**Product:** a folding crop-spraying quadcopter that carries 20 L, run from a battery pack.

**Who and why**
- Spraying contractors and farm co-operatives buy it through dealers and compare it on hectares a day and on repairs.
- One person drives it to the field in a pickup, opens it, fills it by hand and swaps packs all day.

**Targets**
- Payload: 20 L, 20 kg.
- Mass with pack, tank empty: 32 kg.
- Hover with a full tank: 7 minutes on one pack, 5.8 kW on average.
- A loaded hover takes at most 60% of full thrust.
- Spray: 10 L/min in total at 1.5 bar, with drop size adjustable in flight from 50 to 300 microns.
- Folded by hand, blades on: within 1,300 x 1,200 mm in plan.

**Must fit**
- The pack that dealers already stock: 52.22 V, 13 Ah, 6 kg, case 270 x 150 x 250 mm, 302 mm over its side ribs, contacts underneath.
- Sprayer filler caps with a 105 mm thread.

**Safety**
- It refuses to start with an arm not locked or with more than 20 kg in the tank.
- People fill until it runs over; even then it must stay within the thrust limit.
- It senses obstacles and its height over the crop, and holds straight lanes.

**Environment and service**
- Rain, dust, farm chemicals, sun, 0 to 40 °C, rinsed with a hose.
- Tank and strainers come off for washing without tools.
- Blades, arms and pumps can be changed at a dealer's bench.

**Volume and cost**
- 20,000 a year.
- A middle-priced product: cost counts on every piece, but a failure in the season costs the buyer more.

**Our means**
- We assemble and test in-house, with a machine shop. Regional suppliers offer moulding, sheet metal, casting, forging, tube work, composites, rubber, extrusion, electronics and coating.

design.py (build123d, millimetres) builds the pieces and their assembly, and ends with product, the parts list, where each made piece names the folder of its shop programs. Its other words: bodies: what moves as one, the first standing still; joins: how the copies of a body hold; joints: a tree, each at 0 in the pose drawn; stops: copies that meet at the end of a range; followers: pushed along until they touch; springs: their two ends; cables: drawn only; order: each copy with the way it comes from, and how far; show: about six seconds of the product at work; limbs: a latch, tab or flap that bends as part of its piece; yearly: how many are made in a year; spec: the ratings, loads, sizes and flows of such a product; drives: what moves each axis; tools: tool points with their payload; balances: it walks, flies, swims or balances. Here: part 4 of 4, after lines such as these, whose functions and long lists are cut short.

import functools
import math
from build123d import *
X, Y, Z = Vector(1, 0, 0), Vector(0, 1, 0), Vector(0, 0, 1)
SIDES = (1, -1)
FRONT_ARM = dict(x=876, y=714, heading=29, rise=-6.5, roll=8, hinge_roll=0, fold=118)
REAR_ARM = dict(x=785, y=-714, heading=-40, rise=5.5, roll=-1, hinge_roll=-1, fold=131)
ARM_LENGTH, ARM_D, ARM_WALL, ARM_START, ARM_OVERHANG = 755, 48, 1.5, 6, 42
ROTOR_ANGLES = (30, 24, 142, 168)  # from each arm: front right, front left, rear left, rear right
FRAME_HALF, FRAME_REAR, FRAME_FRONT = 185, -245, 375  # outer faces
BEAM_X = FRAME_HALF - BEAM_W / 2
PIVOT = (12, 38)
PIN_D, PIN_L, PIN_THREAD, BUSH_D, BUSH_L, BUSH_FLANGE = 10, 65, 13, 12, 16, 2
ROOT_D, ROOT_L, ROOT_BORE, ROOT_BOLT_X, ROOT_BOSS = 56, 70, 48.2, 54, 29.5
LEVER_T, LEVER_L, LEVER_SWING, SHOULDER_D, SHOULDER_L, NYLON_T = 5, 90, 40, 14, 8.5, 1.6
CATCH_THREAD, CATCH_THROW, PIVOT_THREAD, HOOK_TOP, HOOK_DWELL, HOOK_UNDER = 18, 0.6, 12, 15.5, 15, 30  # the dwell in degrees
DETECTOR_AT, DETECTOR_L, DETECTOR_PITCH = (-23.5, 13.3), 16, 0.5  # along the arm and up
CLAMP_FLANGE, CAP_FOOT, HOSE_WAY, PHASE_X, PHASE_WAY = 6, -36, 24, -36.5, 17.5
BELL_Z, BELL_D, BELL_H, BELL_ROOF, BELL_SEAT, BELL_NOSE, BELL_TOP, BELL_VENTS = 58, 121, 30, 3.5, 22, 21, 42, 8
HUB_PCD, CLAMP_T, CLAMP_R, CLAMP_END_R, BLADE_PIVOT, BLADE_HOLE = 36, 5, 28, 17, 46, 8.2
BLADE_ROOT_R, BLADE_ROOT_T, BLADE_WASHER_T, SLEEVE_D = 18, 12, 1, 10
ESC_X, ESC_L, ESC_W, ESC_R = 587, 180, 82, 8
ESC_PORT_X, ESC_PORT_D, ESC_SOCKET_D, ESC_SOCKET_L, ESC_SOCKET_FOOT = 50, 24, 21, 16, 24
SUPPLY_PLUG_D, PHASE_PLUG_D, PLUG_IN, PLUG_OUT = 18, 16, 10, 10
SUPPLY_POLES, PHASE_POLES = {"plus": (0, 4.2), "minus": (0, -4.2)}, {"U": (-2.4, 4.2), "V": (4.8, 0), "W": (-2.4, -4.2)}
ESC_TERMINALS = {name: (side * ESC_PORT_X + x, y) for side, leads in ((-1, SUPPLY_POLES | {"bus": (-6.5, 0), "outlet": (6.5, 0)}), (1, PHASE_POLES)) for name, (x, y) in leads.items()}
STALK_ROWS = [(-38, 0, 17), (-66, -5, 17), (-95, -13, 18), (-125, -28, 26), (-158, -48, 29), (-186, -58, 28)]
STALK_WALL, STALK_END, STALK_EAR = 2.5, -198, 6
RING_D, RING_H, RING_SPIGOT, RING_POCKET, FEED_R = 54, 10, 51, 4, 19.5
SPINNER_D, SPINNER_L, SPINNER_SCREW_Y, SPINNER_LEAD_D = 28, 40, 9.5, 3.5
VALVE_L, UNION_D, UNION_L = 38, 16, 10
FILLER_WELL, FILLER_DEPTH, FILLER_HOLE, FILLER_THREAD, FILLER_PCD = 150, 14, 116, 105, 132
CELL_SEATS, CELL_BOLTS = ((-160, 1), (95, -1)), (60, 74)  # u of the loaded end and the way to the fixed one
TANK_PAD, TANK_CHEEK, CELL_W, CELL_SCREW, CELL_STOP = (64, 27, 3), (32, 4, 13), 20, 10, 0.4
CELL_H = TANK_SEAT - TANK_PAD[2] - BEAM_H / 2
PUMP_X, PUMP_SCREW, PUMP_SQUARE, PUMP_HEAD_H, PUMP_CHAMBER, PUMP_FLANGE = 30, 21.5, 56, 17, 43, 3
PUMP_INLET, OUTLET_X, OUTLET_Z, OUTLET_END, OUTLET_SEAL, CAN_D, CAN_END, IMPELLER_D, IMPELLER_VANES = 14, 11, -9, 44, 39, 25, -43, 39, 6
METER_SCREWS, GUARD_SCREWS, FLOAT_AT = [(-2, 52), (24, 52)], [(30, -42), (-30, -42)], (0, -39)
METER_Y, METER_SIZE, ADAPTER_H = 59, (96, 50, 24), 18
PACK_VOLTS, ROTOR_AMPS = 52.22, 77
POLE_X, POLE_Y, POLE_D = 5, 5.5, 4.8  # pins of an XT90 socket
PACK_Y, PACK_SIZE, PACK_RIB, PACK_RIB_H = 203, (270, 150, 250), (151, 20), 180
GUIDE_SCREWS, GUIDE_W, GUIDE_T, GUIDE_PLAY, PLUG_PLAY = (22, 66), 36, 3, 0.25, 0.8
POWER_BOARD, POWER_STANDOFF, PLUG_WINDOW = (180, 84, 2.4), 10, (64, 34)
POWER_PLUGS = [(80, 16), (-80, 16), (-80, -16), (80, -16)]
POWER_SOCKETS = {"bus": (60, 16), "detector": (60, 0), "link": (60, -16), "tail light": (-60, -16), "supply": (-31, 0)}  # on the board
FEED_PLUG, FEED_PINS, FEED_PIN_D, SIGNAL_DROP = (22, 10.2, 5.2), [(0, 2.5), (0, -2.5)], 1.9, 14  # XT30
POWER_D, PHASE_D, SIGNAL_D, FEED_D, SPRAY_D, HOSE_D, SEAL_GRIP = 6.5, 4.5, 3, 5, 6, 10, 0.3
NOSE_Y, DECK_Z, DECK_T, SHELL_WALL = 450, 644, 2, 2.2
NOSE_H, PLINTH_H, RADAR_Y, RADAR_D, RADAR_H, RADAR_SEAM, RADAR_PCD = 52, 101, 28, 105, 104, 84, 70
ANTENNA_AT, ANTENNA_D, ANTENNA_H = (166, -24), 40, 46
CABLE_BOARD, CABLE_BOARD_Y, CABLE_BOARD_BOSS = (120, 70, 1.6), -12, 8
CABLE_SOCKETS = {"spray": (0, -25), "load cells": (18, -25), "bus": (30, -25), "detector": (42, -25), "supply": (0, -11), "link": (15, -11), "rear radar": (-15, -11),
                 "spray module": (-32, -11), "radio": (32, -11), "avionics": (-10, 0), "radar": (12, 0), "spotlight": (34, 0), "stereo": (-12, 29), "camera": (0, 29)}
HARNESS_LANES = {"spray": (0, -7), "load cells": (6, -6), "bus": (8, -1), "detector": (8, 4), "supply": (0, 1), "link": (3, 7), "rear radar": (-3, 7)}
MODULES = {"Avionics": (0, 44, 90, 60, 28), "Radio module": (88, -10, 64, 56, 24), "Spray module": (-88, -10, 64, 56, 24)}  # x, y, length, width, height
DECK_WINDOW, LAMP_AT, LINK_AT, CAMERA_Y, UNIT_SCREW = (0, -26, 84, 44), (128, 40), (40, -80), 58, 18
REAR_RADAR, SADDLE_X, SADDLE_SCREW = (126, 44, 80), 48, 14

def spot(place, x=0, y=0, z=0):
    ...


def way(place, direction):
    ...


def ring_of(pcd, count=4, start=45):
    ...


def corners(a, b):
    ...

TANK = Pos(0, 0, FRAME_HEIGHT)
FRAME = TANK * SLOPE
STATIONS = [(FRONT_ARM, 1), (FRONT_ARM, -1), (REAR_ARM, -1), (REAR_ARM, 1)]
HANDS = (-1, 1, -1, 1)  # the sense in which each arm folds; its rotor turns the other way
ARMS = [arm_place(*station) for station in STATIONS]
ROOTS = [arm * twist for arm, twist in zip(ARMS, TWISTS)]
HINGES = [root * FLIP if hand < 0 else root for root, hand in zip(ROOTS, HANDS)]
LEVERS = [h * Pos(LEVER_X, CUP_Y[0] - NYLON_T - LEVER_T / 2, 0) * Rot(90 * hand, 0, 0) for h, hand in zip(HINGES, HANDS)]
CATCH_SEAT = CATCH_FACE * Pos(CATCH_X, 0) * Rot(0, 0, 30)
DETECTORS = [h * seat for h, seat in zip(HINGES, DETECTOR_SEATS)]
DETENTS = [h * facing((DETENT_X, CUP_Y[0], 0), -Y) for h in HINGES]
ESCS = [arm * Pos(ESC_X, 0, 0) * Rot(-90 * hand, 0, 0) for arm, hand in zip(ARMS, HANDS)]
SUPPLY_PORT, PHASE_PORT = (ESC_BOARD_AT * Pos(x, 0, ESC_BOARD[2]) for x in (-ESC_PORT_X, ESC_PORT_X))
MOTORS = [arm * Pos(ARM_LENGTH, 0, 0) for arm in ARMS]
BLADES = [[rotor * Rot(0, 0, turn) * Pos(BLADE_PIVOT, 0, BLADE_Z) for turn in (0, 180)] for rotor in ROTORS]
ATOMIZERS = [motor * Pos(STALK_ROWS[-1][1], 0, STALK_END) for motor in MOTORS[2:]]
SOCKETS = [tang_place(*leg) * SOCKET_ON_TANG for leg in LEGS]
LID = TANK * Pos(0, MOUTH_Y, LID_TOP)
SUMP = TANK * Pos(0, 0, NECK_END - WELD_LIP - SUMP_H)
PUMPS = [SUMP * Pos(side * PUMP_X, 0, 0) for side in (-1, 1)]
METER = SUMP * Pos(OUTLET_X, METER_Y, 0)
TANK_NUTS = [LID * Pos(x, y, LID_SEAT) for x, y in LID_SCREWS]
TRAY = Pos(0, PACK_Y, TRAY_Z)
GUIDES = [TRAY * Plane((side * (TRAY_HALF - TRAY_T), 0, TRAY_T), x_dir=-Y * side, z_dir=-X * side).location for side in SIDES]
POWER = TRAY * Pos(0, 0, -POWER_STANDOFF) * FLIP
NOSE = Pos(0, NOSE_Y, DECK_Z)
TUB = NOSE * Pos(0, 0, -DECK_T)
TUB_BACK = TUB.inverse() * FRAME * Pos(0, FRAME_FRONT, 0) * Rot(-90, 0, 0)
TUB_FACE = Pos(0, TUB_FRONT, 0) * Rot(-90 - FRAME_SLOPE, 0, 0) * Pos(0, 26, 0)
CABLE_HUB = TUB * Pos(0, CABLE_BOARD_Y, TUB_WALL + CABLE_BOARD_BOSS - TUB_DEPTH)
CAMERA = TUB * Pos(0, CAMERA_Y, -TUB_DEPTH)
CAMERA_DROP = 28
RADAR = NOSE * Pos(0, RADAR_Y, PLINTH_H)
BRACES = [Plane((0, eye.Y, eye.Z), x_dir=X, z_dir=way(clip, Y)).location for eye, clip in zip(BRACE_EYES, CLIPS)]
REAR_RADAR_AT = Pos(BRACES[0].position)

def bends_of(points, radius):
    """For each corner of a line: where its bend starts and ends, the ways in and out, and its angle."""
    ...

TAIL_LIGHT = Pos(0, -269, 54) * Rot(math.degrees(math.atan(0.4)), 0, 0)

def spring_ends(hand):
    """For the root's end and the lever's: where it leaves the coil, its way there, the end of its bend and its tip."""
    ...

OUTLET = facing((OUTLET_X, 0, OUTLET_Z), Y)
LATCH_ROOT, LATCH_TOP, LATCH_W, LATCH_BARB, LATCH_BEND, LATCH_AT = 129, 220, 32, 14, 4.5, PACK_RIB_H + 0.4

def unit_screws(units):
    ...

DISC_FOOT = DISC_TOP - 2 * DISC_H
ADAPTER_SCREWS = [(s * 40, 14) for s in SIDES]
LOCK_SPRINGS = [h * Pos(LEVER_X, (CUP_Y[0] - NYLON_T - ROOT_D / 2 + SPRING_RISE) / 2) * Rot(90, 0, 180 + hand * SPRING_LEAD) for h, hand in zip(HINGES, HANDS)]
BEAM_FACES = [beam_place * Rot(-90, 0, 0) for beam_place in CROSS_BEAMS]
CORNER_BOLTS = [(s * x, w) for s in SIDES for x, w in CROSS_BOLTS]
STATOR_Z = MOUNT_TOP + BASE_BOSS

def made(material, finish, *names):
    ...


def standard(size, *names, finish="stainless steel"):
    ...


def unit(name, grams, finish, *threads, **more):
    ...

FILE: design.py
def thread(d, start, end, male=False, pitch=None):
    return {"male": male, "d": d, "pitch": pitch or {3: 0.5, 4: 0.7, 5: 0.8, 6: 1, 8: 1.25, 10: 1.5}[d], "from": list(start), "to": list(end)}


def threads(d, points, z0, z1):
    return [thread(d, (x, y, z0), (x, y, z1)) for x, y in points]


BLACK, BLACK_PAINT, GREY, WHITE, ANODISED = "#202226 plastic", "#26282c paint", "#868d95 plastic", "#d9dbe2 plastic", "#1c1d20 anodised aluminium"
NAMES = ["front right", "front left", "rear left", "rear right"]
CORNERS, TUBES = ([f"{name.capitalize()} {what}" for name in NAMES] for what in ("corner", "tube"))
FOOT_THREADS, TOP_THREADS = (threads(3, unit_screws([(0, 0)]), 0, s * 7) for s in SIDES)
ROTOR_MOTOR = "frameless outrunner motor, stator 100 x 33, 48 rpm/V, 52 V 4000 W"
DISC_MOTOR = "sealed brushless motor 28 x 40 with driver and two bearings, cooled by its flange, 52 V 280 W, 14000 rpm"
PUMP_MOTOR = "brushless pump motor with driver and magnetic coupling, 52 V 80 W, 9000 rpm"
PLUNGER = "press-fit spring plunger 10 x 13 with ball 8, 22 to 42 N, stainless"
GIMBAL = "pilot camera on one-axis servo gimbal, 12 V 4 W"
SCANNER = "scanning radar with motor and angle sensor, 360 x 90 deg, 12 V 12 W"

# Screws in tapped metal, but for the thumb screws, go in with a sealing thread locker; nuts lock themselves; the boards are lacquered.
PIECES = {
    **made("aluminium 6061-T6", ANODISED, "Side beam", "Cross beam", *TUBES, "Rear brace", "Front brace", "Brace plug", "Right hoop", "Left hoop"),
    **made("aluminium 6063-T6", ANODISED, "Brace clip", "Radar saddle"),
    **made("aluminium 6061-T6", "aluminium", "Bearing spacer", "Blade clamp"),
    **made("aluminium 6061-T6", "#b8281e anodised aluminium", "Atomizer ring"),
    **made("aluminium 5052-H32", ANODISED, "Controller lid", "Pack tray", "Deck"),
    **made("aluminium A380", BLACK_PAINT, *CORNERS, "Arm root", "Leg socket", "Motor mount", "Mount cap", "Motor base"),
    **made("aluminium A380", "#4a5058 paint", "Controller case"),
    **made("aluminium A380", "#b9bbbe paint", "Motor bell"),
    **made("stainless steel 304", "stainless steel", "Lock lever"),
    **made("stainless spring steel 301", "stainless steel", "Right lock spring", "Left lock spring"),
    **made("stainless steel 303", "stainless steel", "Motor shaft"),
    **made("PPS-GF40", "#34363a plastic", "Ccw blade", "Cw blade"),
    **made("PA6-GF30", BLACK, "Upper pod", "Lower pod", "Controller cover", "Left stalk half", "Right stalk half", "Nose tub", "Pack guide", "Plain guide", "Power cover"),
    **made("acetal (POM)", BLACK, "Upper disc", "Lower disc"),
    **made("PP-GF30", BLACK, "Pump head", "Pump cup", "Impeller"),
    **made("HDPE", "#eaded2 plastic", "Tank", "Tank roof", "Tank hood", "Tank foot", "Tank outlet"),
    **made("PP", "#9a9ca2 plastic", "Tank lid", "Sump"),
    **made("ASA", WHITE, "Pump guard"),
    **made("PC-ABS", GREY, "Nose cover", "Tail cover"),
    **made("rubber EPDM", "black rubber", "Controller gasket", "Connector seal", "Lead seal", "Harness seal"),
    **made("foam", "black foam", "Lid gasket", "Power gasket", "Tub gasket", "Nose gasket"),  # closed-cell EPDM
    **made("FR4", "green plastic", "Controller board", "Power board", "Cable board"),
    **standard("ISO4762 M6x50", "Leg bolt"),
    **standard("ISO4762 M6x40", "Corner bolt", "Wing bolt"),
    **standard("ISO4762 M6x35", "Tray bolt"),
    **standard("ISO4762 M6x16", "Motor screw", "Lid screw"),
    **standard("ISO4762 M5x12", "Load cell bolt"),
    **standard("ISO4762 M5x40", "Hoop bolt"),
    **standard("ISO4762 M5x35", "Tub bolt", "Tail bolt"),
    **standard("ISO4762 M5x30", "Brace bolt"),
    **standard("ISO4762 M5x16", "Mount screw"),
    **standard("ISO4762 M4x12", "Controller screw"),
    **standard("ISO4762 M3x25", "Adapter screw"),
    **standard("ISO7380 M6x35", "Hub screw"),
    **standard("ISO7380 M6x16", "Shaft screw"),
    **standard("ISO4762 M5x70", "Root bolt"),
    **standard("ISO7380 M5x16", "Foot screw"),
    **standard("ISO7380 M5x10", "Cross screw"),
    **standard("ISO7380 M4x12", "Filler screw", "Guide screw"),
    **standard("ISO7380 M4x10", "Saddle screw", "Radar screw", "Power cover screw", "Deck screw"),
    **standard("ISO7380 M4x8", "Nose screw"),
    **standard("ISO7380 M4x6", "Power board screw"),
    **standard("ISO7380 M3x12", "Pod screw"),
    **standard("ISO7380 M3x10", "Atomizer screw"),
    **standard("ISO7380 M3x8", "Ring screw", "Stereo screw", "Yoke screw", "Module screw", "Spotlight screw", "Antenna screw", "Tail light screw"),
    **standard("ISO7380 M3x6", "Controller board screw"),
    **standard("TAPPING 3.5x32", "Pump screw", "Meter screw"),
    **standard("TAPPING 3.5x13", "Guard screw"),
    **standard("TAPPING 2.9x13", "Stalk screw"),
    **standard("TAPPING 2.9x9.5", "Cable board screw"),
    **standard("ISO7040 M10", "Catch nut"),
    **standard("ISO4035 M5x0.5", "Detector nut"),
    **standard("ISO7040 M8", "Hinge nut", "Blade nut", "Float nut"),
    **standard("ISO7040 M6", "Corner nut", "Wing nut", "Leg nut", "Tray nut"),
    **standard("ISO7040 M5", "Hoop nut", "Brace nut", "Root nut", "Tub nut", "Tail nut"),
    **standard("ISO10511 M4", "Disc nut", "Filler nut", "Guide nut"),
    **standard("ISO10511 M3", "Pod nut"),
    **standard("CLINCH M4", "Tray clinch nut", "Deck clinch nut"),
    **standard("ISO7089 M6", "Lid washer"),
    **standard("INSERT M5x8", "Outlet insert", finish="brass"),
    **standard("ISO7089 M8", "Hinge nut washer"),
    **{name: {"bought": size, "material": "rubber FKM"} for name, size in (("Sump seal", "ORING 135x5"), ("Throat seal", "ORING 115x2"), ("Pump seal", "ORING 43x2"), ("Inlet seal", "ORING 18.5x1.5"), ("Outlet seal", "ORING 9x2"))},
    **{name: unit(f"{kind} {SHOULDER_D} x {SHOULDER_L}, M10 x {length}, low head, stainless 17-4 PH", 25, "stainless steel", thread(10, (0, 0, 0), (0, 0, -length), True))
       for name, kind, length in (("Lock catch", "eccentric shoulder screw", CATCH_THREAD), ("Lever pivot", "shoulder screw", PIVOT_THREAD))},
    "Lever washer": unit("polymer thrust washer 14.2 x 20 x 1.6", 0.4, "white plastic", material="acetal (POM)"),
    "Lock detent": unit(PLUNGER, 3, "stainless steel"),
    "Detent ball": unit(PLUNGER, 2, "stainless steel"),
    "Stop pin": unit("spring pin ISO 8752 5 x 20, stainless", 2, "stainless steel"),
    "Leg washer": unit("wide washer ISO 7093 M6, stainless", 3, "stainless steel"),
    "Shaft washer": unit("thick washer DIN 6340 M6, hardened, zinc-flake coated", 5, "steel"),
    "Hinge bolt": unit("shoulder screw ISO 7379 10 x 65, M8, hardened stainless 17-4 PH", 54, "stainless steel", thread(8, (0, 0, -PIN_L), (0, 0, -PIN_L - PIN_THREAD), True)),
    "Hinge washer": unit("four disc springs EN 16983 23 x 10.2 x 1.25, stainless", 13, "stainless steel"),
    "Thrust sleeve": unit("ground spacer sleeve 10 x 14 x 10.5, stainless", 6, "stainless steel"),
    **{name: unit(f"knurled thumb screw DIN 464 M5 x {length} with locking patch, stainless", 16, "stainless steel", thread(5, (0, 0, 0), (0, 0, -length), True))
       for name, length in (("Tank screw", 16), ("Sump screw", 12))},
    "Blade bolt": unit("propeller bolt M8 x 35, plain shank 23, stainless A4-80", 19, "stainless steel", thread(8, (0, 0, -23), (0, 0, -35), True)),
    "Clamp sleeve": unit("aluminium spacer 10 x 6.2 x 14", 2, "aluminium"),
    "Board spacer": unit("hexagon spacer M4 x 10, stainless", 2, "stainless steel", *threads(4, [(0, 0)], 0, POWER_STANDOFF)),
    "Rivet nut": unit("closed-end sealing rivet nut M6, stainless", 7, "stainless steel", *threads(6, [(0, 0)], 0, -16)),
    "Hinge bush": unit("flanged plain bush 10 x 12 x 16, tinned bronze CuSn8", 7, "zinc steel", material="phosphor bronze"),
    "Blade washer": unit("polymer thrust washer 8.2 x 33 x 1", 1, "white plastic", material="acetal (POM)"),
    "Tube plug": unit("ribbed tube plug 48", 6, BLACK, material="LDPE"),  # its ribs are drawn laid over
    "Blanking plug": unit("blanking plug 5", 0.2, BLACK, material="PA6"),
    "Grommet": unit("sealing grommet 24", 2, "black rubber", material="rubber EPDM"),
    "Corner grommet": unit("open grommet 36", 1, "black rubber", material="rubber EPDM"),
    "Root grommet": unit("flared grommet 36", 2, "black rubber", material="rubber EPDM"),
    "Beam grommet": unit("sleeve grommet 24 x 25", 3, "black rubber", material="rubber EPDM"),
    "Phase bush": unit("slit cable sleeve 17.5 x 10", 1, "black rubber", material="silicone"),
    "Cover pad": unit("self-adhesive rubber pad 40 x 16 x 4", 3, "black rubber", material="rubber EPDM"),
    "Thermal pad": unit("self-adhesive thermal gap pad 100 x 54 x 2.4", 28, "grey rubber", material="silicone"),
    "Bearing outer ring": {"bought": "BEARING 6002"},  # sealed on both sides, 2RS
    "Bearing inner ring": {"bought": "BEARING 6002"},
    "Bearing spring": unit("wave spring washer for bearing 32, 4 high when free, 90 N at 2, stainless", 1, "stainless steel"),  # drawn as a plain ring
    "Stator": unit(ROTOR_MOTOR, 760, "copper"),
    "Magnet ring": unit(ROTOR_MOTOR, 290, "blackened steel"),
    "Atomizer motor": unit(DISC_MOTOR, 103, "blackened steel", *threads(3, [(0, s * SPINNER_SCREW_Y) for s in SIDES], 0, 6)),
    "Atomizer shaft": unit(DISC_MOTOR, 21, "stainless steel", thread(4, (0, 0, DISC_FOOT + 0.5), (0, 0, DISC_FOOT - 5.5), True)),
    "Drip valve": unit("anti-drip check valve 0.3 bar, M6 with seal, union nut for hose 10 x 7, stainless", 24, "stainless steel", thread(6, (0, 0, 0), (0, 0, -6), True)),
    "Pump motor": unit(PUMP_MOTOR, 150, BLACK_PAINT),
    "Pump drive magnet": unit(PUMP_MOTOR, 70, "stainless steel"),
    "Pump spindle": unit("ground ceramic pin 4 x 36", 2, "white plastic", material="ceramic"),
    "Thrust washer": unit("silicon carbide thrust washer 4.1 x 10 x 1", 0.2, BLACK, material="ceramic"),
    "Thrust bush": unit("flanged carbon plain bush 4 x 6 x 10", 0.5, BLACK),
    "Impeller bush": unit("carbon plain bush 4 x 6 x 8", 0.25, BLACK),
    "Impeller magnet": unit("four-pole ferrite ring magnet 10 x 20 x 20 in a closed PP jacket", 19, BLACK),
    "Flow meter": unit("two-channel electromagnetic flow meter with union nuts for hose 10 x 7, 12 V 1 W", 130, BLACK, *threads(3, ADAPTER_SCREWS, -METER_SIZE[2], 8 - METER_SIZE[2])),
    "Spray adapter": unit("sealed five-port junction module, 60 V 8 A", 55, BLACK),
    "Float switch": unit("PP float switch M8 with sealing washer", 10, "white plastic", thread(8, (0, 0, 2), (0, 0, -12), True)),
    "Strainer": unit("strainer disc 136, 50 mesh, stainless in PP", 25, "stainless steel"),
    "Basket strainer": unit("filler basket strainer 104, PP", 25, "white plastic"),
    "Filler ring": unit("sprayer filler ring 105 with gasket, PP", 55, GREY, thread(FILLER_THREAD, (0, 0, 3), (0, 0, -15), pitch=4)),
    "Filler cap": unit("sprayer filler cap 105 with seal and splash-proof breather of 6 mm bore, PP", 52, BLACK, thread(FILLER_THREAD, (0, 0, 3), (0, 0, -13), True, 4)),
    "Load cell": unit("bending-beam load cell with overload stop and bus output, 50 kg, 12 V", 58, ANODISED, *threads(5, [(x, 0) for x in CELL_BOLTS], 0, CELL_H),
                      thread(5, (0, -CELL_W / 2, CELL_SCREW), (0, CELL_W / 2, CELL_SCREW))),
    "Arm detector": unit("inductive proximity sensor M5 x 0.5 for all metals, range 2.5 mm, normally open, 12 V", 2, "stainless steel", thread(5, (0, 0, 0), (0, 0, -DETECTOR_L), True, DETECTOR_PITCH)),
    "Battery pack": unit("lithium flight battery 14S 52.22 V 13 Ah with protection board, thermistors, fuse and output switch", 6000, "#3c3f45 plastic"),
    "Pack connector": unit("blade battery connector, 60 V 320 A", 60, BLACK),
    "Power plug": unit("keyed two-pole plug and socket XT90, 90 A", 16, "yellow plastic"),
    "Feed plug": unit("keyed two-pole plug and right-angle socket XT30, 30 A", 3, "yellow plastic"),
    **{f"Supply {half}": unit("sealed keyed latching plug and board socket, two poles of 100 V 90 A, two of 8 A and six of 3 A", 11, BLACK) for half in ("socket", "plug")},
    **{f"Phase {half}": unit("sealed keyed latching plug and board socket, three poles of 100 V 80 A", 10, BLACK) for half in ("socket", "plug")},
    "Avionics": unit("flight controller with inertial sensors, compass, barometer and RTK receiver, 12 V 8 W", 190, "#4a5058 paint", *FOOT_THREADS),
    "Radio module": unit("radio link module 2.4 and 5.8 GHz, 12 V 6 W", 95, "#4a5058 paint", *FOOT_THREADS),
    "Spray module": unit("spray control module with weighing inputs, 12 V 2 W", 95, "#4a5058 paint", *FOOT_THREADS),
    "Link antenna": unit("dual-band link antenna", 12, BLACK, *FOOT_THREADS),
    "Positioning antenna": unit("helical RTK antenna", 30, GREY, *threads(3, [(0, 12), (0, -12)], 0, 7)),
    "Stereo camera": unit("stereo camera 90 x 106 deg, 12 V 3 W", 90, BLACK, *threads(3, [(s * 2 * UNIT_SCREW, 0) for s in SIDES], 0, 7)),
    "Camera yoke": unit(GIMBAL, 50, BLACK, *TOP_THREADS),
    "Pilot camera": unit(GIMBAL, 35, GREY),
    "Radar dome": unit(SCANNER, 290, GREY, *threads(4, ring_of(RADAR_PCD), 0, 9)),
    "Radar array": unit(SCANNER, 140, "green plastic"),
    "Rear radar": unit("rear and downward radar, 12 V 4 W", 220, WHITE, *(thread(4, (x, 1, z), (x, 11, z)) for x, z in corners(SADDLE_X, SADDLE_SCREW))),
    "Spotlight": unit("LED spotlight in finned case, 12 V 4 W", 45, BLACK_PAINT, *TOP_THREADS),
    "Arm light": unit("LED indicator, 12 V 0.5 W", 10, BLACK),
    "Tail light": unit("LED status light, 12 V 0.5 W", 15, BLACK, *FOOT_THREADS),
}


# ---------------------------------------------------------------- bodies, joins and joints

def of(name, k=0, each=1):
    """The copies of a piece that belong to station k, each to a station."""
    return [f"{name}-{k * each + n + 1}" for n in range(each)]


def one(name, k=0):
    return f"{name}-{k + 1}"


def kit(counts, k):
    return [copy for name, each in counts.items() for copy in of(name, k, each)]


def tube_of(k):
    return one(TUBES[k])


def blades_of(k):
    return of(("Ccw blade", "Cw blade")[k % 2], k // 2, 2)


def spring_of(k):
    return one(("Left lock spring", "Right lock spring")[k % 2], k // 2)


PAIR = ["left", "right"]
ARM_KIT = {"Arm root": 1, "Hinge bush": 2, "Lever pivot": 1, "Lever washer": 2, "Lock detent": 1, "Root grommet": 1, "Stop pin": 1, "Root bolt": 1, "Root nut": 1, "Tube plug": 1,
           "Controller case": 1, "Thermal pad": 1, "Controller board": 1, "Controller board screw": 4, "Controller gasket": 1, "Controller lid": 1, "Grommet": 2,
           "Supply socket": 1, "Supply plug": 1, "Phase socket": 1, "Phase plug": 1,
           "Controller cover": 1, "Cover pad": 1, "Controller screw": 4, "Motor mount": 1, "Phase bush": 1, "Mount cap": 1, "Mount screw": 4, "Cross screw": 1, "Motor base": 1, "Motor screw": 4,
           "Stator": 1, "Bearing outer ring": 2, "Bearing spring": 1, "Upper pod": 1, "Lower pod": 1, "Pod screw": 3, "Pod nut": 3, "Foot screw": 2}
STALK_KIT = {"Left stalk half": 1, "Right stalk half": 1, "Stalk screw": 2, "Atomizer ring": 1, "Ring screw": 2, "Drip valve": 1, "Atomizer motor": 1, "Atomizer screw": 2}
ROTOR_KIT = {"Motor bell": 1, "Magnet ring": 1, "Motor shaft": 1, "Bearing inner ring": 2, "Bearing spacer": 1, "Shaft washer": 1, "Shaft screw": 1, "Blade clamp": 2, "Clamp sleeve": 4,
             "Hub screw": 4, "Blade washer": 4, "Blade bolt": 2, "Blade nut": 2}
SLEEVE_FROM_PIVOT = Vector(*ring_of(HUB_PCD)[0]) - X * BLADE_PIVOT
BLADE_FOLD = round(SLEEVE_FROM_PIVOT.get_angle(X) - math.degrees(math.asin((BLADE_ROOT_R + SLEEVE_D / 2) / SLEEVE_FROM_PIVOT.length)), 1)


def hinge(name, parent, child, place, axis=Z, **more):
    return {"name": name, "type": "hinge", "on": parent, "moves": child, "at": list(place.position), "axis": list(way(place, axis)), **more}


def slide(*where, **more):
    return hinge(*where, **more) | {"type": "slide"}


def stowed(k):
    """Lock open and both blades laid back along the arm, a little away from the body."""
    name, hand = NAMES[k], HANDS[k]
    turn = (hand * 100 - ROTOR_ANGLES[k] + 180) % 360 - 180
    return {f"{name} lock": LEVER_SWING, f"{name} rotor": turn, f"{name} blade 1": hand * 90, f"{name} blade 2": -hand * 86}


BODIES = {"frame": [], "pack": of("Battery pack"), "camera": of("Pilot camera"), "radar": of("Radar array")}
JOINTS = [hinge("camera tilt", "frame", "camera", CAMERA * Pos(0, 0, -CAMERA_DROP), X, range=[-90, 0]), hinge("radar scan", "frame", "radar", RADAR),
          {"name": "pack", "type": "slide", "on": "frame", "moves": "pack", "at": list(TRAY.position), "axis": [0, 0, 1], "range": [0, 220], "comes_out": True,
           "after": {"right latch": LATCH_BEND}, "holds_by": "hand"}]  # by hand only on its way; at the bottom the latch holds it
DRIVES = [{"joint": "camera tilt", "by": ["Camera yoke-1", "Pilot camera-1"], "rated": 0.05, "peak": 0.1, "speed": 60},
          {"joint": "radar scan", "by": ["Radar dome-1", "Radar array-1"], "rated": 0.03, "peak": 0.06, "speed": 5400}]
STOPS = [{"joint": "pack", "at": 0, "between": ["Battery pack-1", "Pack tray-1"]}]
FOLLOWERS, SPRINGS = [], []

# The rivet nuts are pulled up behind the hood's wall; their bulges are not drawn
JOINS = [*([nut, "Tank hood-1", "crimp"] for nut in of("Rivet nut", 0, len(TANK_NUTS))), *([nut, "Pack tray-1", "press"] for nut in of("Tray clinch nut", 0, 4)),
         *([nut, "Deck-1", "press"] for nut in of("Deck clinch nut", 0, 10)), *([plug, "Power board-1", "solder"] for plug in of("Power plug", 0, 4) + of("Pack connector") + of("Feed plug")),
         *([fitting, "Tank-1", "weld"] for fitting in of("Tank foot", 0, 4) + of("Tank outlet") + of("Tank roof")), ["Tank hood-1", "Tank roof-1", "weld"],
         ["Throat seal-1", "Tank roof-1", "press"], *([insert, "Tank outlet-1", "press"] for insert in of("Outlet insert", 0, 4)),
         *([seal, "Power cover-1", "clamp"] for seal in of("Lead seal", 0, 2)), ["Sump seal-1", "Sump-1", "press"], ["Blanking plug-1", "Lead seal-1", "press"], ["Connector seal-1", "Pack tray-1", "press"],
         ["Harness seal-1", "Nose tub-1", "press"], ["Power gasket-1", "Pack tray-1", "glue"], ["Tub gasket-1", "Deck-1", "glue"], ["Nose gasket-1", "Deck-1", "glue"],
         *([one("Beam grommet", k), one("Cross beam", k), "press"] for k in range(2)),
         *([one("Brace clip", k), ("Right hoop-1", "Left hoop-1")[k // 2], "clamp"] for k in range(4)), *([saddle, "Rear brace-1", "clamp"] for saddle in of("Radar saddle", 0, 2))]

for k, name in enumerate(NAMES):
    arm, lock, detent, rotor, fold = (f"{name} {what}" for what in ("arm", "lock", "detent", "rotor", "fold"))
    BODIES[arm] = [tube_of(k), spring_of(k), *kit(ARM_KIT, k), *(of("Arm light", k) if k < 2 else kit(STALK_KIT, k - 2))]
    BODIES[lock], BODIES[detent], BODIES[rotor] = of("Lock lever", k), of("Detent ball", k), kit(ROTOR_KIT, k)
    first = {**stowed(3 - k), f"{NAMES[3 - k]} fold": REAR_ARM["fold"]} if k < 2 else {}
    # Open, an arm is held by its lock; only elsewhere by 12 N m of friction at the bushes' flanges
    # The disc springs squeeze these through the thrust sleeve, which slides in the upper ear, so neither ear is bent.
    JOINTS += [hinge(fold, "frame", arm, HINGES[k] * Pos(*PIVOT), range=[0, STATIONS[k][0]["fold"]], after={**first, **stowed(k)}, holds_by=[of("Hinge bush", k, 2)[HANDS[k] > 0], one(CORNERS[k])]),
               hinge(lock, arm, lock, LEVERS[k], range=[0, LEVER_SWING], holds_by=[one("Detent ball", k), one("Lock lever", k)]), hinge(rotor, arm, rotor, MOTORS[k] * Pos(0, 0, BELL_Z)),
               slide(detent, arm, detent, DETENTS[k], -Z, range=[0, 2])]
    FOLLOWERS += [{"joint": detent, "between": [one("Detent ball", k), one("Lock lever", k)], "toward": -1}]
    tips = [list(spot(LOCK_SPRINGS[k], *tip)) for *_, tip in spring_ends(HANDS[k])]
    SPRINGS += [{"copy": spring_of(k), "from": [arm, tips[0]], "to": [lock, tips[1]]}]
    DRIVES += [{"joint": rotor, "by": [one("Stator", k), one("Magnet ring", k)], "rated": 9, "peak": 15, "speed": 15000}]
    STOPS += [{"joint": fold, "at": at, "between": [one("Arm root", k), one(CORNERS[k])]} for at in (0, STATIONS[k][0]["fold"])]
    STOPS += [{"joint": lock, "at": at, "between": [one("Lock lever", k), one("Stop pin", k)]} for at in (0, LEVER_SWING)]
    for n, copy in enumerate(blades_of(k)):
        BODIES[f"{name} blade {n + 1}"] = [copy]
        JOINTS += [hinge(f"{name} blade {n + 1}", rotor, f"{name} blade {n + 1}", BLADES[k][n], range=[-BLADE_FOLD, BLADE_FOLD], holds_by=[of("Blade washer", k, 4)[2 * n], copy])]
    # Stator and magnet ring are bonded with retaining compound. The inner rings are light push fits, drawn at their nominal sizes
    JOINS += [[tube_of(k), one("Arm root", k), "glue"], [one("Tube plug", k), tube_of(k), "press"], [one("Stop pin", k), one("Arm root", k), "press"],
              [one("Mount cap", k), tube_of(k), "clamp"], [one("Controller cover", k), tube_of(k), "clamp"], [one("Stator", k), one("Motor base", k), "glue"],
              [one("Magnet ring", k), one("Motor bell", k), "glue"], [one("Motor shaft", k), one("Motor bell", k), "press"], [one("Thermal pad", k), one("Controller case", k), "glue"],
              [one("Phase bush", k), one("Motor mount", k), "press"], [one("Corner grommet", k), one(CORNERS[k]), "press"], [one("Cover pad", k), one("Controller cover", k), "glue"],
              [one("Root grommet", k), one("Arm root", k), "press"], [one("Lock detent", k), one("Arm root", k), "press"],
              *([one(f"{port} socket", k), one(other, k), how] for port in ("Supply", "Phase") for other, how in (("Controller board", "solder"), (f"{port} plug", "press"))),
              *([bush, one("Arm root", k), "press"] for bush in of("Hinge bush", k, 2)), *([grommet, one("Controller lid", k), "press"] for grommet in of("Grommet", k, 2)),
              [of("Bearing outer ring", k, 2)[1], one("Motor base", k), "press"], *([inner, one("Motor shaft", k), "press"] for inner in of("Bearing inner ring", k, 2))]

for k, name in enumerate(PAIR):
    disc, pump = f"{name} atomizer", f"{name} pump"
    BODIES[disc] = kit({"Atomizer shaft": 1, "Upper disc": 1, "Lower disc": 1, "Disc nut": 1}, k)
    BODIES[pump] = kit({"Pump drive magnet": 1, "Impeller magnet": 1, "Impeller": 1, "Thrust bush": 1, "Impeller bush": 1}, k)  # two rotors that their magnets couple through the cup's wall
    JOINTS += [hinge(disc, f"rear {name} arm", disc, ATOMIZERS[k]), hinge(pump, "frame", pump, PUMPS[k] * Pos(0, 0, CAN_END))]
    DRIVES += [{"joint": disc, "by": [one("Atomizer motor", k), one("Atomizer shaft", k)], "rated": 0.16, "peak": 0.22, "speed": 84000},
               {"joint": pump, "by": [one("Pump motor", k), one("Pump drive magnet", k)], "rated": 0.08, "peak": 0.12, "speed": 54000}]
    JOINS += [[one("Pump spindle", k), one("Pump cup", k), "press"], [one("Impeller", k), one("Impeller magnet", k), "overmould"], [one("Impeller magnet", k), one("Pump drive magnet", k), "magnet"],
              *([one(bush, k), one("Impeller", k), "press"] for bush in ("Thrust bush", "Impeller bush"))]


# ---------------------------------------------------------------- order of assembly

def put(copies, place=Location(), side=Z, travel=60):
    return {"put": [copies] if isinstance(copies, str) else copies, "from": list(way(place, side)), "travel": travel}


def led(copies, *moves):
    """Several straight moves, from its place outward."""
    return {"put": [copies] if isinstance(copies, str) else copies, "path": [list(move) for move in moves]}


def group(name, first, *steps):
    return {"group": name, "steps": [{"put": [first] if isinstance(first, str) else first}, *steps]}


def stack(place, side, k, *names, travel=80):
    """One step for each piece of station k, all from the same side; a name may come with its count."""
    return [put(of(name, k) if isinstance(name, str) else of(name[0], k, name[1]), place, side, travel) for name in names]


def both_sides(name, each, out, travel=60, skip=0):
    return [put(of(name, k + skip, each), FRAME, X * side * out, travel) for k, side in enumerate(SIDES)]


def arm_steps(k):
    """Motor, controller and stalk are built aside, then the whole arm, from its root. With the motor on, the plugs of its leads and of the arm's harness
    are drawn out of the tube's two ports and pushed into the closed controller, which is then laid on the tube."""
    h, m, e, name = HINGES[k], MOTORS[k], ESCS[k], NAMES[k]
    bearings = [[outer, inner] for outer, inner in zip(of("Bearing outer ring", k, 2), of("Bearing inner ring", k, 2))]
    bushes, washers = of("Hinge bush", k, 2), of("Lever washer", k, 2)
    steps = [group(f"{name} bell", one("Motor bell", k), *stack(m, -Z, k, "Magnet ring"), *stack(m, Z, k, "Motor shaft")),
             group(f"{name} motor", one("Motor base", k), put(bearings[1], m, -Z), *stack(m, -Z, k, "Bearing spacer"), put(bearings[0], m, -Z), *stack(m, Z, k, "Stator"),
                   put(f"@{name} bell", m, Z, 80), *stack(m, -Z, k, "Shaft washer", "Shaft screw", "Bearing spring", "Motor mount", ("Motor screw", 4), "Phase bush")),
             group(f"{name} controller lid", one("Controller lid", k), *stack(e, Z, k, ("Grommet", 2))),
             group(f"{name} controller cover", one("Controller cover", k), *stack(e, Z, k, "Cover pad")),
             group(f"{name} controller board", one("Controller board", k), *stack(e, -Z, k, "Supply socket", "Phase socket")),
             group(f"{name} controller", one("Controller case", k), *stack(e, -Z, k, "Thermal pad"), put(f"@{name} controller board", e, -Z),
                   *stack(e, -Z, k, ("Controller board screw", 4), "Controller gasket"), put(f"@{name} controller lid", e, -Z), *stack(e, -Z, k, "Supply plug", "Phase plug"))]
    if k >= 2:
        n = k - 2
        steps += [group(f"{name} stalk", one("Atomizer ring", n), put(of("Atomizer motor", n) + of("Atomizer shaft", n), m), *stack(m, Z, n, "Drip valve"),
                        *stack(m, -Z, n, ("Atomizer screw", 2), "Upper disc", "Lower disc", "Disc nut"), *stack(m, -Y, n, "Right stalk half"), put(of("Ring screw", n, 2)[1], m, -Y),
                        *stack(m, Y, n, "Left stalk half", ("Stalk screw", 2)), put(of("Ring screw", n, 2)[0], m, Y))]
    return steps + [group(f"{name} arm", one("Arm root", k), put(bushes[0], h), put(bushes[1], h, -Z), put(one("Root grommet", k), h, X, 90), put(tube_of(k), m, X, 90),
                          *stack(ROOTS[k], Z, k, "Root bolt"), *stack(ROOTS[k], -Z, k, "Root nut"), *stack(h, -Y, k, "Stop pin"), put(of("Lock detent", k) + of("Detent ball", k), h, -Y),
                          *stack(m, X, k, "Tube plug"), put(f"@{name} motor", m), *stack(m, -Z, k, "Mount cap", "Cross screw", ("Mount screw", 4)),
                          put(f"@{name} controller", e), put(f"@{name} controller cover", e, -Z, 80), *stack(e, -Z, k, ("Controller screw", 4)), *stack(m, -Z, k, "Lower pod"), put(one("Upper pod", k), m, Z, 120),
                          *stack(m, -Z, k, ("Pod screw", 3)), *stack(m, Z, k, ("Pod nut", 3)), put(one("Arm light", k) if k < 2 else f"@{name} stalk", m, -Z), *stack(m, -Z, k, ("Foot screw", 2), travel=30))]


def hanging_steps(k):
    h, washers = HINGES[k], of("Lever washer", k, 2)
    return [put(f"@{NAMES[k]} arm", h, X), *stack(ROOTS[k], Z, k, "Thrust sleeve", "Hinge washer", "Hinge bolt", travel=90), *stack(ROOTS[k], -Z, k, "Hinge nut washer", "Hinge nut", travel=25),
            put(spring_of(k), h, -Y), put(washers[0], h, -Y), put(one("Lock lever", k), h, -Y), put(washers[1], h, -Y), *stack(h, -Y, k, "Lever pivot", travel=25),
            put(one("Lock catch", k), h * CATCH_SEAT, travel=30), led(one("Catch nut", k), way(h * CATCH_SEAT, -22 * Z), way(h * Rot(0, 0, -10), -85 * X))]


def corner_steps(k):
    h, seat = HINGES[k], HINGES[k] * CATCH_SEAT
    return group(f"{NAMES[k]} corner", one(CORNERS[k]), put(one("Arm detector", k), seat), led(one("Detector nut", k), way(seat, -14 * Z), way(h, -150 * X)),
                 *stack(h, -X, k, "Corner grommet", travel=160))


def rotor_steps(k):
    """The blades are sorted into pairs by their moment, within 50 g mm, and the bell is balanced with putty to G 6.3: under 3 N shake the arm in hover."""
    m, clamps, washers = MOTORS[k], of("Blade clamp", k, 2), of("Blade washer", k, 4)
    return [put(clamps[0], m), put(of("Clamp sleeve", k, 4) + washers[::2], m), put(blades_of(k), m), put(washers[1::2], m), put(clamps[1], m), *stack(m, Z, k, ("Blade bolt", 2))]


def pump_steps(k):
    name = PAIR[k]
    return [group(f"{name} impeller", one("Impeller magnet", k), put(one("Impeller", k)), put(one("Thrust bush", k)), put(one("Impeller bush", k), SUMP, -Z)),  # moulded on
            group(f"{name} pump", one("Pump cup", k), *stack(SUMP, Z, k, "Pump spindle"), put(f"@{name} impeller"), *stack(SUMP, Z, k, "Thrust washer", "Pump seal", "Pump head", "Inlet seal"),
                  put(of("Pump motor", k) + of("Pump drive magnet", k), SUMP, -Z))]


ORDER = [
    *map(corner_steps, range(4)),
    *(step for k in range(4) for step in arm_steps(k)),
    *(group(f"{NAMES[k]} propeller", of("Blade clamp", k, 2)[0], *rotor_steps(k)[1:], *stack(MOTORS[k], -Z, k, ("Blade nut", 2))) for k in range(4)),
    *(group(f"{name} skid", f"{name.title()} hoop-1", *(step for n in (2 * k, 2 * k + 1) for step in (
        put(one("Brace clip", n), SOCKETS[n], -X, 240), *stack(SOCKETS[n], -X, n, "Leg socket"), *stack(SOCKETS[n], Z, n, "Hoop bolt"), *stack(SOCKETS[n], -Z, n, "Hoop nut"))))
      for k, name in enumerate(PAIR[::-1])),
    *(group(f"{name} brace", f"{name.title()} brace-1", *(put(plug, side=X * side) for plug, side in zip(of("Brace plug", k, 2), SIDES))) for k, name in enumerate(("rear", "front"))),
    *pump_steps(0), *pump_steps(1),
    group("meter", "Flow meter-1", *stack(SUMP, -Y, 0, ("Outlet seal", 2), travel=20)),
    group("sump", "Sump-1", put("Float switch-1", travel=130), *stack(SUMP, -Z, 0, "Float nut"), put("@left pump", SUMP, -Z), put("@right pump", SUMP, -Z), *stack(SUMP, -Z, 0, ("Pump screw", 8)),
          put("@meter", SUMP, Y), *stack(SUMP, -Z, 0, ("Meter screw", 2), "Spray adapter", ("Adapter screw", 2), "Pump guard", ("Guard screw", 2), travel=150), *stack(SUMP, Z, 0, "Strainer", "Sump seal")),
    group("lid", "Tank lid-1", *stack(LID, Z, 0, "Filler ring", ("Filler screw", 4)), *stack(LID, -Z, 0, ("Filler nut", 4))),
    group("outlet", "Tank outlet-1", *stack(SUMP, -Z, 0, ("Outlet insert", 4))),
    group("tank", "Tank-1", put(of("Tank foot", 0, 4), FRAME, -Z, 25), put("@outlet", TANK, -Z), put("Tank roof-1"), put("Tank hood-1", travel=180), put(of("Rivet nut", 0, 4)), put("@sump", TANK, -Z),
          *(led(of("Sump screw", k, 2), -30 * Z, side * 200 * X) for k, side in enumerate(SIDES)),
          put("Throat seal-1"), put("Lid gasket-1"), put("@lid"), *stack(LID, Z, 0, ("Lid washer", 4), ("Lid screw", 4), "Basket strainer", "Filler cap", travel=130)),
    group("power board", "Power board-1", *stack(POWER, Z, 0, ("Power plug", 4), "Feed plug"), put("Pack connector-1")),
    group("power cover", "Power cover-1", put(of("Lead seal", 0, 2)), put("Blanking plug-1", side=X)),
    group("pack bay", "Pack tray-1", put(of("Tray clinch nut", 0, 4)),
          *(step for k in range(2) for step in (put(("Pack guide-1", "Plain guide-1")[k], GUIDES[k]), *stack(GUIDES[k], Z, k, ("Guide screw", 2)), *stack(GUIDES[k], -Z, k, ("Guide nut", 2)))),
          put(of("Power board screw", 0, 4)), *stack(TRAY, -Z, 0, ("Board spacer", 4)), put("@power board", TRAY, -Z), put(of("Power board screw", 1, 4), TRAY, -Z),
          put("Connector seal-1"), put("Power gasket-1", TRAY, -Z)),
    group("nose tub", "Nose tub-1", put("Harness seal-1", TUB * TUB_BACK), put("Stereo camera-1", TUB * TUB_FACE), put(of("Stereo screw", 0, 2), TUB * TUB_FACE, -Z), put(["Camera yoke-1", "Pilot camera-1"], TUB, -Z), put(of("Yoke screw", 0, 2))),
    group("deck", "Deck-1", put(of("Deck clinch nut", 0, 10)[:6]), put(of("Deck clinch nut", 0, 10)[6:], TUB, -Z), put([*map(one, MODULES), *of("Link antenna", 0, 2)]),
          *stack(TUB, -Z, 0, ("Module screw", 10), ("Spotlight", 2)), put(of("Spotlight screw", 0, 4)), put("Tub gasket-1", TUB, -Z), put("Nose gasket-1")),
    group("nose cover", "Nose cover-1", put(["Radar dome-1", "Radar array-1"]), put(of("Positioning antenna", 0, 2)), *stack(NOSE, -Z, 0, ("Radar screw", 4), ("Antenna screw", 4), travel=120)),
    group("tail", "Tail cover-1", put("Tail light-1", FRAME * TAIL_LIGHT), put(of("Tail light screw", 0, 2), FRAME * TAIL_LIGHT, -Z, 20)),

    {"put": of("Side beam", 0, 2) + of("Cross beam", 0, 2)},
    *(put(one("Beam grommet", k), BEAM_FACES[k], -Z) for k in range(2)),
    *(put(f"@{NAMES[k]} corner", HINGES[k], X) for k in range(4)),
    *(step for k in range(2) for step in (*stack(BEAM_FACES[k], Z, k, ("Corner bolt", len(CORNER_BOLTS))), *stack(BEAM_FACES[k], -Z, k, ("Corner nut", len(CORNER_BOLTS))))),
    *(led(f"@{name} skid", 2 * side * X, -150 * Z) for name, side in zip(PAIR[::-1], SIDES)),
    *both_sides("Leg bolt", 4, 1), *both_sides("Leg washer", 4, -1, 15), *both_sides("Leg nut", 4, -1, 14), *both_sides("Wing bolt", 1, 1), *both_sides("Wing nut", 1, -1),
    *(step for k, name in enumerate(("@rear brace", "@front brace"))
      for step in (put(name, BRACES[k], -Z), *stack(BRACES[k], -Z, k, ("Brace bolt", 2)), *stack(BRACES[k], Z, k, ("Brace nut", 2)))),
    put("Rear radar-1", side=Y), *stack(TANK, -Y, 0, ("Radar saddle", 2), ("Saddle screw", 4)),
    put("@pack bay", side=-Z, travel=160), *both_sides("Wing bolt", 1, 1, skip=2), *both_sides("Tray bolt", 1, 1), *both_sides("Tray nut", 2, -1),
    *stack(FRAME, Z, 0, ("Load cell", 4)), *stack(FRAME, -Z, 0, ("Load cell bolt", 8)),
    *(step for k in range(4) for step in hanging_steps(k)),
    put("@nose tub", FRAME, Y), *stack(FRAME, -Y, 0, ("Tub bolt", 4)), *stack(FRAME, Y, 0, ("Tub nut", 4), travel=15), *stack(TUB, Z, 0, "Cable board", ("Cable board screw", 4)),
    put("@deck"), *stack(TUB, -Z, 0, ("Deck screw", 6)), put("@nose cover"), *stack(NOSE, Z, 0, ("Nose screw", 4)),
    put("@tail", FRAME, -Y), *stack(FRAME, -Y, 0, ("Tail bolt", 2), travel=110), *stack(FRAME, Y, 0, ("Tail nut", 2)),
    put("@power cover", TRAY, -Z), *stack(TRAY, -Z, 0, ("Power cover screw", 4)),  # once arms, nose and tail are plugged in
    put("@tank", travel=520), *both_sides("Tank screw", 2, 1),
    *(step for k in range(4) for step in (put(f"@{NAMES[k]} propeller", MOTORS[k]), *stack(MOTORS[k], Z, k, ("Hub screw", 4)))),
    put("Battery pack-1", travel=260),
]


# ---------------------------------------------------------------- cables and hoses
# Ties bundle the leads along the beams and relieve their plugs; they are not drawn

RED, DARK, HOSE = "#b8281e rubber", "black rubber", "#3a3c40 rubber"
COIL, COIL_TURNS, COIL_RAMP, COIL_SWELL = (78, 508), 4, 0.12, 0.22


def fixed(place, side, *points):
    return [("frame", spot(place, side * x, y, z)) for x, y, z in points]


def in_arm(k, *points):
    """Along the arm, toward its hinge and up; what lies behind the joint face stays with the frame."""
    return [(f"{NAMES[k]} arm" if x > 0 else "frame", spot((ROOTS if x <= ROOT_L else ARMS)[k], x, HANDS[k] * y, z)) for x, y, z in points]


def lead(d, finish, *stretches):
    """A cable through the corners, each rounded to 3.5 diameters."""
    bodies, points = zip(*(corner for stretch in stretches for corner in stretch))
    through = [(bodies[0], points[0], points[1] - points[0])]
    for body, corner, (start, end, into, out, angle) in zip(bodies[1:], points[1:], bends_of(points, 3.5 * d)):
        crest = (body, corner + (out - into).normalized() * 3.5 * d * (1 / math.cos(math.radians(angle / 2)) - 1), into + out)
        through += [crest] if angle < 4 else [(body, start, into), *[crest] * (angle > 30), (body, end, out)]
    through.append((bodies[-1], points[-1], points[-1] - points[-2]))
    return {"d": d, "finish": finish, "through": [[body, list(point), list(heading.normalized())] for body, point, heading in through]}


def slackened(k, lane, cable):
    """Open turns in the tube store 175 mm of hose and over 125 of each lead; the fold draws out 110 and 75, in bends of over three diameters."""
    through, ramp = cable["through"], COIL_RAMP
    local = [spot(ARMS[k].inverse(), *point) for _, point, _ in through]
    n, a, b = next((n, a, b) for n, (a, b) in enumerate(zip(local, local[1:]), 1) if a.X < COIL[0] and b.X > COIL[1])

    def at(t):
        x = COIL[0] + t * (COIL[1] - COIL[0])
        straight = a + (b - a) * ((x - a.X) / (b.X - a.X))
        swell = math.sin(math.pi / 2 * min(1, min(t, 1 - t) / COIL_SWELL)) ** 2
        share = (t - ramp / 2 + (max(ramp - t, 0) ** 2 - max(t - 1 + ramp, 0) ** 2) / (2 * ramp)) / (1 - ramp)
        return spot(ARMS[k] * Rot(360 * COIL_TURNS * share, 0, 0), *(straight + (Vector(x, HANDS[k] * lane[0], lane[1]) - straight) * swell))

    stations = [step / (6 * COIL_TURNS) for step in range(1, 6 * COIL_TURNS)]
    coil = [[f"{NAMES[k]} arm", list(at(t)), list((at(t + 0.001) - at(t - 0.001)).normalized())] for t in stations]
    return cable | {"through": through[:n] + coil + through[n:]}


def terminal(k, name, lane):
    """From a lane in the tube into a plug of the controller."""
    x, y = ESC_TERMINALS[name]
    return in_arm(k, *((ESC_X + x, depth, HANDS[k] * y) for depth in (lane, spot(SUPPLY_PORT, z=ESC_SOCKET_L + PLUG_OUT).Z)))


def power_socket(name, side=1, reach=124):
    """From the power board out through the cover's seal."""
    (x, y), z = POWER_SOCKETS[name], POWER_BOARD[2]
    return fixed(POWER, side, (x, y, z), (x, y, z + SIGNAL_DROP), (math.copysign(reach, x), y, z + SIGNAL_DROP))


def cable_socket(name, rise, side=1, back=0):
    x, y = CABLE_SOCKETS[name]
    return fixed(CABLE_HUB, side, (x, y - back, CABLE_BOARD[2] + rise), (x, y, CABLE_BOARD[2]))


def into_nose(name, side=1, start=330, rise=20, back=0):
    """Through the front beam to a socket of the cable board."""
    x, w = HARNESS_LANES[name]
    return fixed(FRAME, side, (x, start, w), (x, FRAME_FRONT + 10, w)) + cable_socket(name, rise + w, side, back)


WORLD = Location()
CABLES = []
for k, (arm, side) in enumerate(STATIONS):
    for pole, finish, sign in (("plus", RED, 1), ("minus", DARK, -1)):
        up, y = sign * HANDS[k], PACK_Y + POWER_PLUGS[k][1] - side * sign * POLE_Y
        turn, *run = {(0, 1): (135, (128, 292, 440), (128, 312, 604), (172, 320, 604)), (0, -1): (144, (138, 300, 438), (140, 316, 594), (172, 322, 595)),
                      (1, 1): (134, (141, 128, 443), (141, 59, 518), (148, -177, 440)), (1, -1): (142, (147, 125, 434), (144, 71, 489), (146, -180, 429))}[k // 2, up]
        z = POWER.position.Z - POWER_BOARD[2] - POLE_Y
        supply = lead(POWER_D, finish, fixed(WORLD, side, (abs(POWER_PLUGS[k][0]) + 24, y, z), (turn, y, z), *run), in_arm(k, (-14, 6, 4 * up), (70, 8, 4 * up)), terminal(k, pole, -10.3))
        CABLES.append(slackened(k, (14, 5 * up), supply))
    for phase, lane in (("U", -7), ("V", -4), ("W", -7)):
        z = HANDS[k] * PHASE_POLES[phase][1] * 1.15
        x = ARM_LENGTH + PHASE_X - z
        CABLES.append(lead(PHASE_D, DARK, in_arm(k, (x, 0, STATOR_Z - 4 * (z > -1)), (x, 0, z)), terminal(k, phase, lane)))
    bus = in_arm(k, (-12, 13, 0), (70, 15, 0)) + terminal(k, "bus", 2)
    outlet = in_arm(k, (ESC_X + ESC_PORT_X, 7, -13)) + terminal(k, "outlet", 0)
    detector = fixed(DETECTORS[k], 1, (0, 0, -DETECTOR_L - 16), (0, 0, -DETECTOR_L))
    if arm is FRONT_ARM:
        CABLES += [slackened(k, (19.5, 0), lead(SIGNAL_D, DARK, into_nose("bus", side)[::-1], fixed(WORLD, side, (120, 304, 596), (166, 312, 600)), bus)),
                   lead(SIGNAL_D, DARK, into_nose("detector", side)[::-1], fixed(WORLD, side, (150, 314, 616)), detector),
                   lead(SIGNAL_D, DARK, in_arm(k, (ARM_LENGTH, 7, STALK_ROWS[0][0]), (ARM_LENGTH, 9, 0)), outlet)]
        continue
    port, (_, foot, _) = side * PUMP_X + OUTLET_X, STALK_ROWS[-1]
    CABLES += [slackened(k, (19.5, 0), lead(SIGNAL_D, DARK, power_socket("bus", side), fixed(WORLD, side, (131, 131, 435), (134, 59, 481), (139, -151, 448), (150, -176, 451)), bus)),
               lead(SIGNAL_D, DARK, power_socket("detector", side, 129), fixed(WORLD, side, (134, 128, 430), (139, 58, 502), (136, -185, 446)), detector),
               lead(SPINNER_LEAD_D, DARK, in_arm(k, (ARM_LENGTH + foot, 0, STALK_END + SPINNER_L - RING_POCKET), (708, -9, -149), (733.5, -1, -91), (741, 1, -45), (766, 10, -10)), outlet),
               slackened(k, (-17, 0), lead(HOSE_D, HOSE, fixed(SUMP, 1, (port, METER_Y + METER_SIZE[1] / 2 + 14, OUTLET_Z), (port, 146, OUTLET_Z)),
                    fixed(WORLD, side, (55, 125, 389), (124, 96, 422), (126, -184, 426)), in_arm(k, (-14, -9, -1), (70, -10, -1), (520, -17, 0), (660, -16, 0), (712, -13, 6), (768, 1, -22), (745, -2, -109)),
                    in_arm(k, (ARM_LENGTH + foot + FEED_R, 0, -131), (ARM_LENGTH + foot + FEED_R, 0, STALK_END + RING_H + VALVE_L))))]

for side in SIDES:
    (rear, _), (front, _), far = *CELL_SEATS, CELL_BOLTS[1] + 9
    CABLES += [lead(SIGNAL_D, DARK, fixed(FRAME, side, (BEAM_X, rear + far, 29), (BEAM_X, front - far, 29))),
               lead(SIGNAL_D, DARK, fixed(FRAME, side, (BEAM_X - 10, 20, 30), (148, 20, 30), (155, 121, 29), (165, 151, 31), (162, 291, 29), (100, 311, 17)), into_nose("load cells", side, 322)),
               lead(SIGNAL_D, DARK, fixed(NOSE, side, (*LAMP_AT, -DECK_T), (*LAMP_AT, 30), (36, -14, 28)), cable_socket("spotlight", 20, side)),
               lead(SIGNAL_D, DARK, fixed(NOSE, side, (*ANTENNA_AT, NOSE_H), (*ANTENNA_AT, 36), (52, -26, 34), (28, -22, 14), (30, 6, 14)))]

PORT_Z = -METER_SIZE[2] - ADAPTER_H - 8
FEED_END = (POWER_SOCKETS["supply"][0] + 2 - FEED_PLUG[0], 0, POWER_BOARD[2] + FEED_PLUG[2] / 2)
CABLES += [lead(FEED_D, DARK, fixed(POWER, 1, FEED_END, (-66, *FEED_END[1:]), *((x, 0, POWER_BOARD[2] + POLE_Y) for x in (-92, -156))), fixed(WORLD, 1, (-146, 290, 426), (-20, 298, 470)),
                into_nose("supply", start=312, back=12)),
           lead(SIGNAL_D, DARK, power_socket("link"), fixed(WORLD, 1, (118, 286, 430), (20, 290, 470)), into_nose("link", start=306)),
           lead(SPRAY_D, DARK, fixed(METER, 1, (0, 12, PORT_Z), (0, 12, -74)), fixed(WORLD, 1, (11, 118, 131), (8, 100, 404), (0, 304, 412)), into_nose("spray", start=322, back=16)),
           lead(SIGNAL_D, DARK, fixed(REAR_RADAR_AT, -1, (REAR_RADAR[0] / 2, 12, 0), (191, 11, 10)), fixed(WORLD, -1, (177, -169, 377), (151, -120, 431), (153, 100, 496), (170, 140, 504), (170, 256, 540), (130, 290, 566)),
                into_nose("rear radar", start=306)),
           lead(SIGNAL_D, DARK, fixed(FRAME * TAIL_LIGHT, 1, (0, 0, 0), (0, 0, -14)), fixed(FRAME, -1, (-1, -258, -4), (-2, -204, 4), (120, -195, 17)),
                fixed(WORLD, -1, (132, -151, 446), (137, 56, 495), (150, 126, 426)), power_socket("tail light", reach=149)[::-1]),
           *(lead(4, DARK, fixed(METER, 1, (side * 28, 12, PORT_Z), (side * 28, 12, -72)), fixed(SUMP, side, (PUMP_X, 23, -72))) for side in SIDES),
           lead(SIGNAL_D, DARK, fixed(METER, 1, (-14, 12, PORT_Z), (-14, 12, -66)), fixed(SUMP, 1, (*FLOAT_AT, -66), (*FLOAT_AT, -12))),
           lead(SIGNAL_D, DARK, fixed(METER, 1, (14, 12, PORT_Z), (14, 12, -63), (14, 38, -63), (14, 38, -18), (14, METER_SIZE[1] / 2, -18))),
           lead(4, DARK, fixed(NOSE, 1, (-10, 6, 14)), cable_socket("avionics", 71)),
           *(lead(SIGNAL_D, DARK, fixed(NOSE, side, (x, -46, 12), (x, -62, 12), (32, -60, 12), (32, -25, 12)), cable_socket(name, 20)) for name, side, x in (("radio", 1, 67), ("spray module", -1, 88))),
           lead(SIGNAL_D, DARK, fixed(NOSE, 1, (95, -46, 12), (95, LINK_AT[1], 12), (LINK_AT[0] + 24, LINK_AT[1], 12))),
           lead(SIGNAL_D, DARK, fixed(NOSE, 1, (109, -46, 12), (109, -100, 12), (-LINK_AT[0], -100, 12), (-LINK_AT[0], LINK_AT[1] - 7, 12))),
           lead(SIGNAL_D, DARK, fixed(RADAR, 1, (0, 5, 0), (0, 5, -25)), cable_socket("radar", 100)),
           lead(SIGNAL_D, DARK, fixed(TUB * TUB_FACE, 1, (-2, 0, 0), (-2, 0, -25)), cable_socket("stereo", 30)),
           lead(SIGNAL_D, DARK, fixed(CAMERA, 1, (-2, 0, 0), (-2, 0, 30)), cable_socket("camera", 17)),
           lead(SIGNAL_D, DARK, fixed(TUB * TUB_FACE, 1, (2, 0, 0), (2, 0, -25)), fixed(NOSE, 1, (6, -22, -14), (10, -22, 14), (10, 6, 14))),
           lead(SIGNAL_D, DARK, fixed(CAMERA, 1, (2, 0, 0), (2, 0, 36)), fixed(NOSE, 1, (20, -40, -18), (22, -42, 6), (30, -67, 6), (81, -67, 7), (81, -46, 12)))]


def running(turns):
    """Rotors two each way, discs, pumps and radar."""
    rotors = {f"{name} rotor": -hand * 360 * turns for name, hand in zip(NAMES, HANDS)}
    return {**rotors, **{f"{name} {what}": 720 * turns for name in PAIR for what in ("atomizer", "pump")}, "radar scan": 360 * turns}


def packing(turns):
    """Blades together and locks open, the rear arms forward, the front arms back over them."""
    ready = {name: angle + running(turns).get(name, 0) for k in range(4) for name, angle in stowed(k).items()}
    folds = [{f"{NAMES[k]} fold": STATIONS[k][0]["fold"] for k in pair} for pair in ((2, 3), (0, 1))]
    return [{"move": move, "seconds": 1} for move in (ready, *folds)]

product = {
    "name": "Folding crop-spraying quadcopter, 20 L",
    "yearly": 20000,
    "pieces": PIECES,
    "bodies": BODIES,
    "joins": JOINS,
    "joints": JOINTS,
    "stops": STOPS,
    "followers": FOLLOWERS,
    "springs": SPRINGS,
    "limbs": [{"name": "right latch", "of": "Pack guide-1", "box": [[-LATCH_W, LATCH_ROOT + 1, -1], [LATCH_W, LATCH_TOP + 1, GUIDE_T + 1]],
               "at": list(spot(GUIDES[0], 0, LATCH_ROOT + 1, GUIDE_T / 2)), "axis": list(way(GUIDES[0], -X)), "range": [0, LATCH_BEND]}],
    "drives": DRIVES,
    "tools": [{"on": "Tank-1", "at": list(spot(TANK, 0, -88, 7)), "payload_kg": 20}],
    "balances": True,
    # Rail 52 V: the pack, 110 A in hover and 308 A at most, by the blade connector to the power board. The pack's own switch is the stop; the airframe has no button.
    #   Each speed controller: XT90 plug, two 8 AWG leads and its supply plug, 77 A at most; a plug with three phase leads from its stator; no brake, no encoder.
    #     Its outlet, in the supply plug, feeds the atomizer motor on a rear arm, 52 V and 5.4 A by two 20 AWG cores, fused at 8 A, and the arm light on a front one, 12 V limited to 0.1 A.
    #   Cable board: one two-core lead, 4 A, fused at 15 A; it passes 52 V on to the two pump motors by a 5 A fuse, the spray cable and the adapter.
    # Rails 12 V: five short-proof 100 V converters on the cable board, 1.25 A each behind a 1 A fuse. Avionics 0.7 A; radio 0.5 A, which backs up the avionics by a diode;
    #   radar 1 A; cameras and rear radar 0.9 A; spray module, lights, detectors, load cells and flow meter 1 A, by a self-resetting fuse for each branch.
    # Signals: bus and detector leads from the cable board to the front arms, and by its link to the power board to the rear ones. The CAN bus is ended on these two boards;
    #   each controller also has a throttle pulse wire, and each lock detector an input of its own. Video leads: pilot camera to radio, stereo camera to avionics.
    #   One multi-core lead with a latching plug to each unit; the float switch and the meter by the adapter.
    #   The arms' bus leads alone have five-way JST GH plugs, so they fit no socket that carries 12 V.
    "cables": CABLES,
    "order": ORDER,
    "show": [{"move": {**running(1), "camera tilt": -45}, "seconds": 1}, {"light": True, "move": {**running(5), "camera tilt": -90}, "seconds": 3, "steady": True}, *packing(5)],
    "spec": {"grams": 32000, "volts": PACK_VOLTS, "watts": 5800, "run_hours": 0.117,
             "flows": [{"of": "water", "bar": 1.5, "in": list(spot(pump, z=2)), "out": list(spot(pump * OUTLET, z=METER_Y + METER_SIZE[1] / 2 + 12)), "bore": 4} for pump in PUMPS]},
}
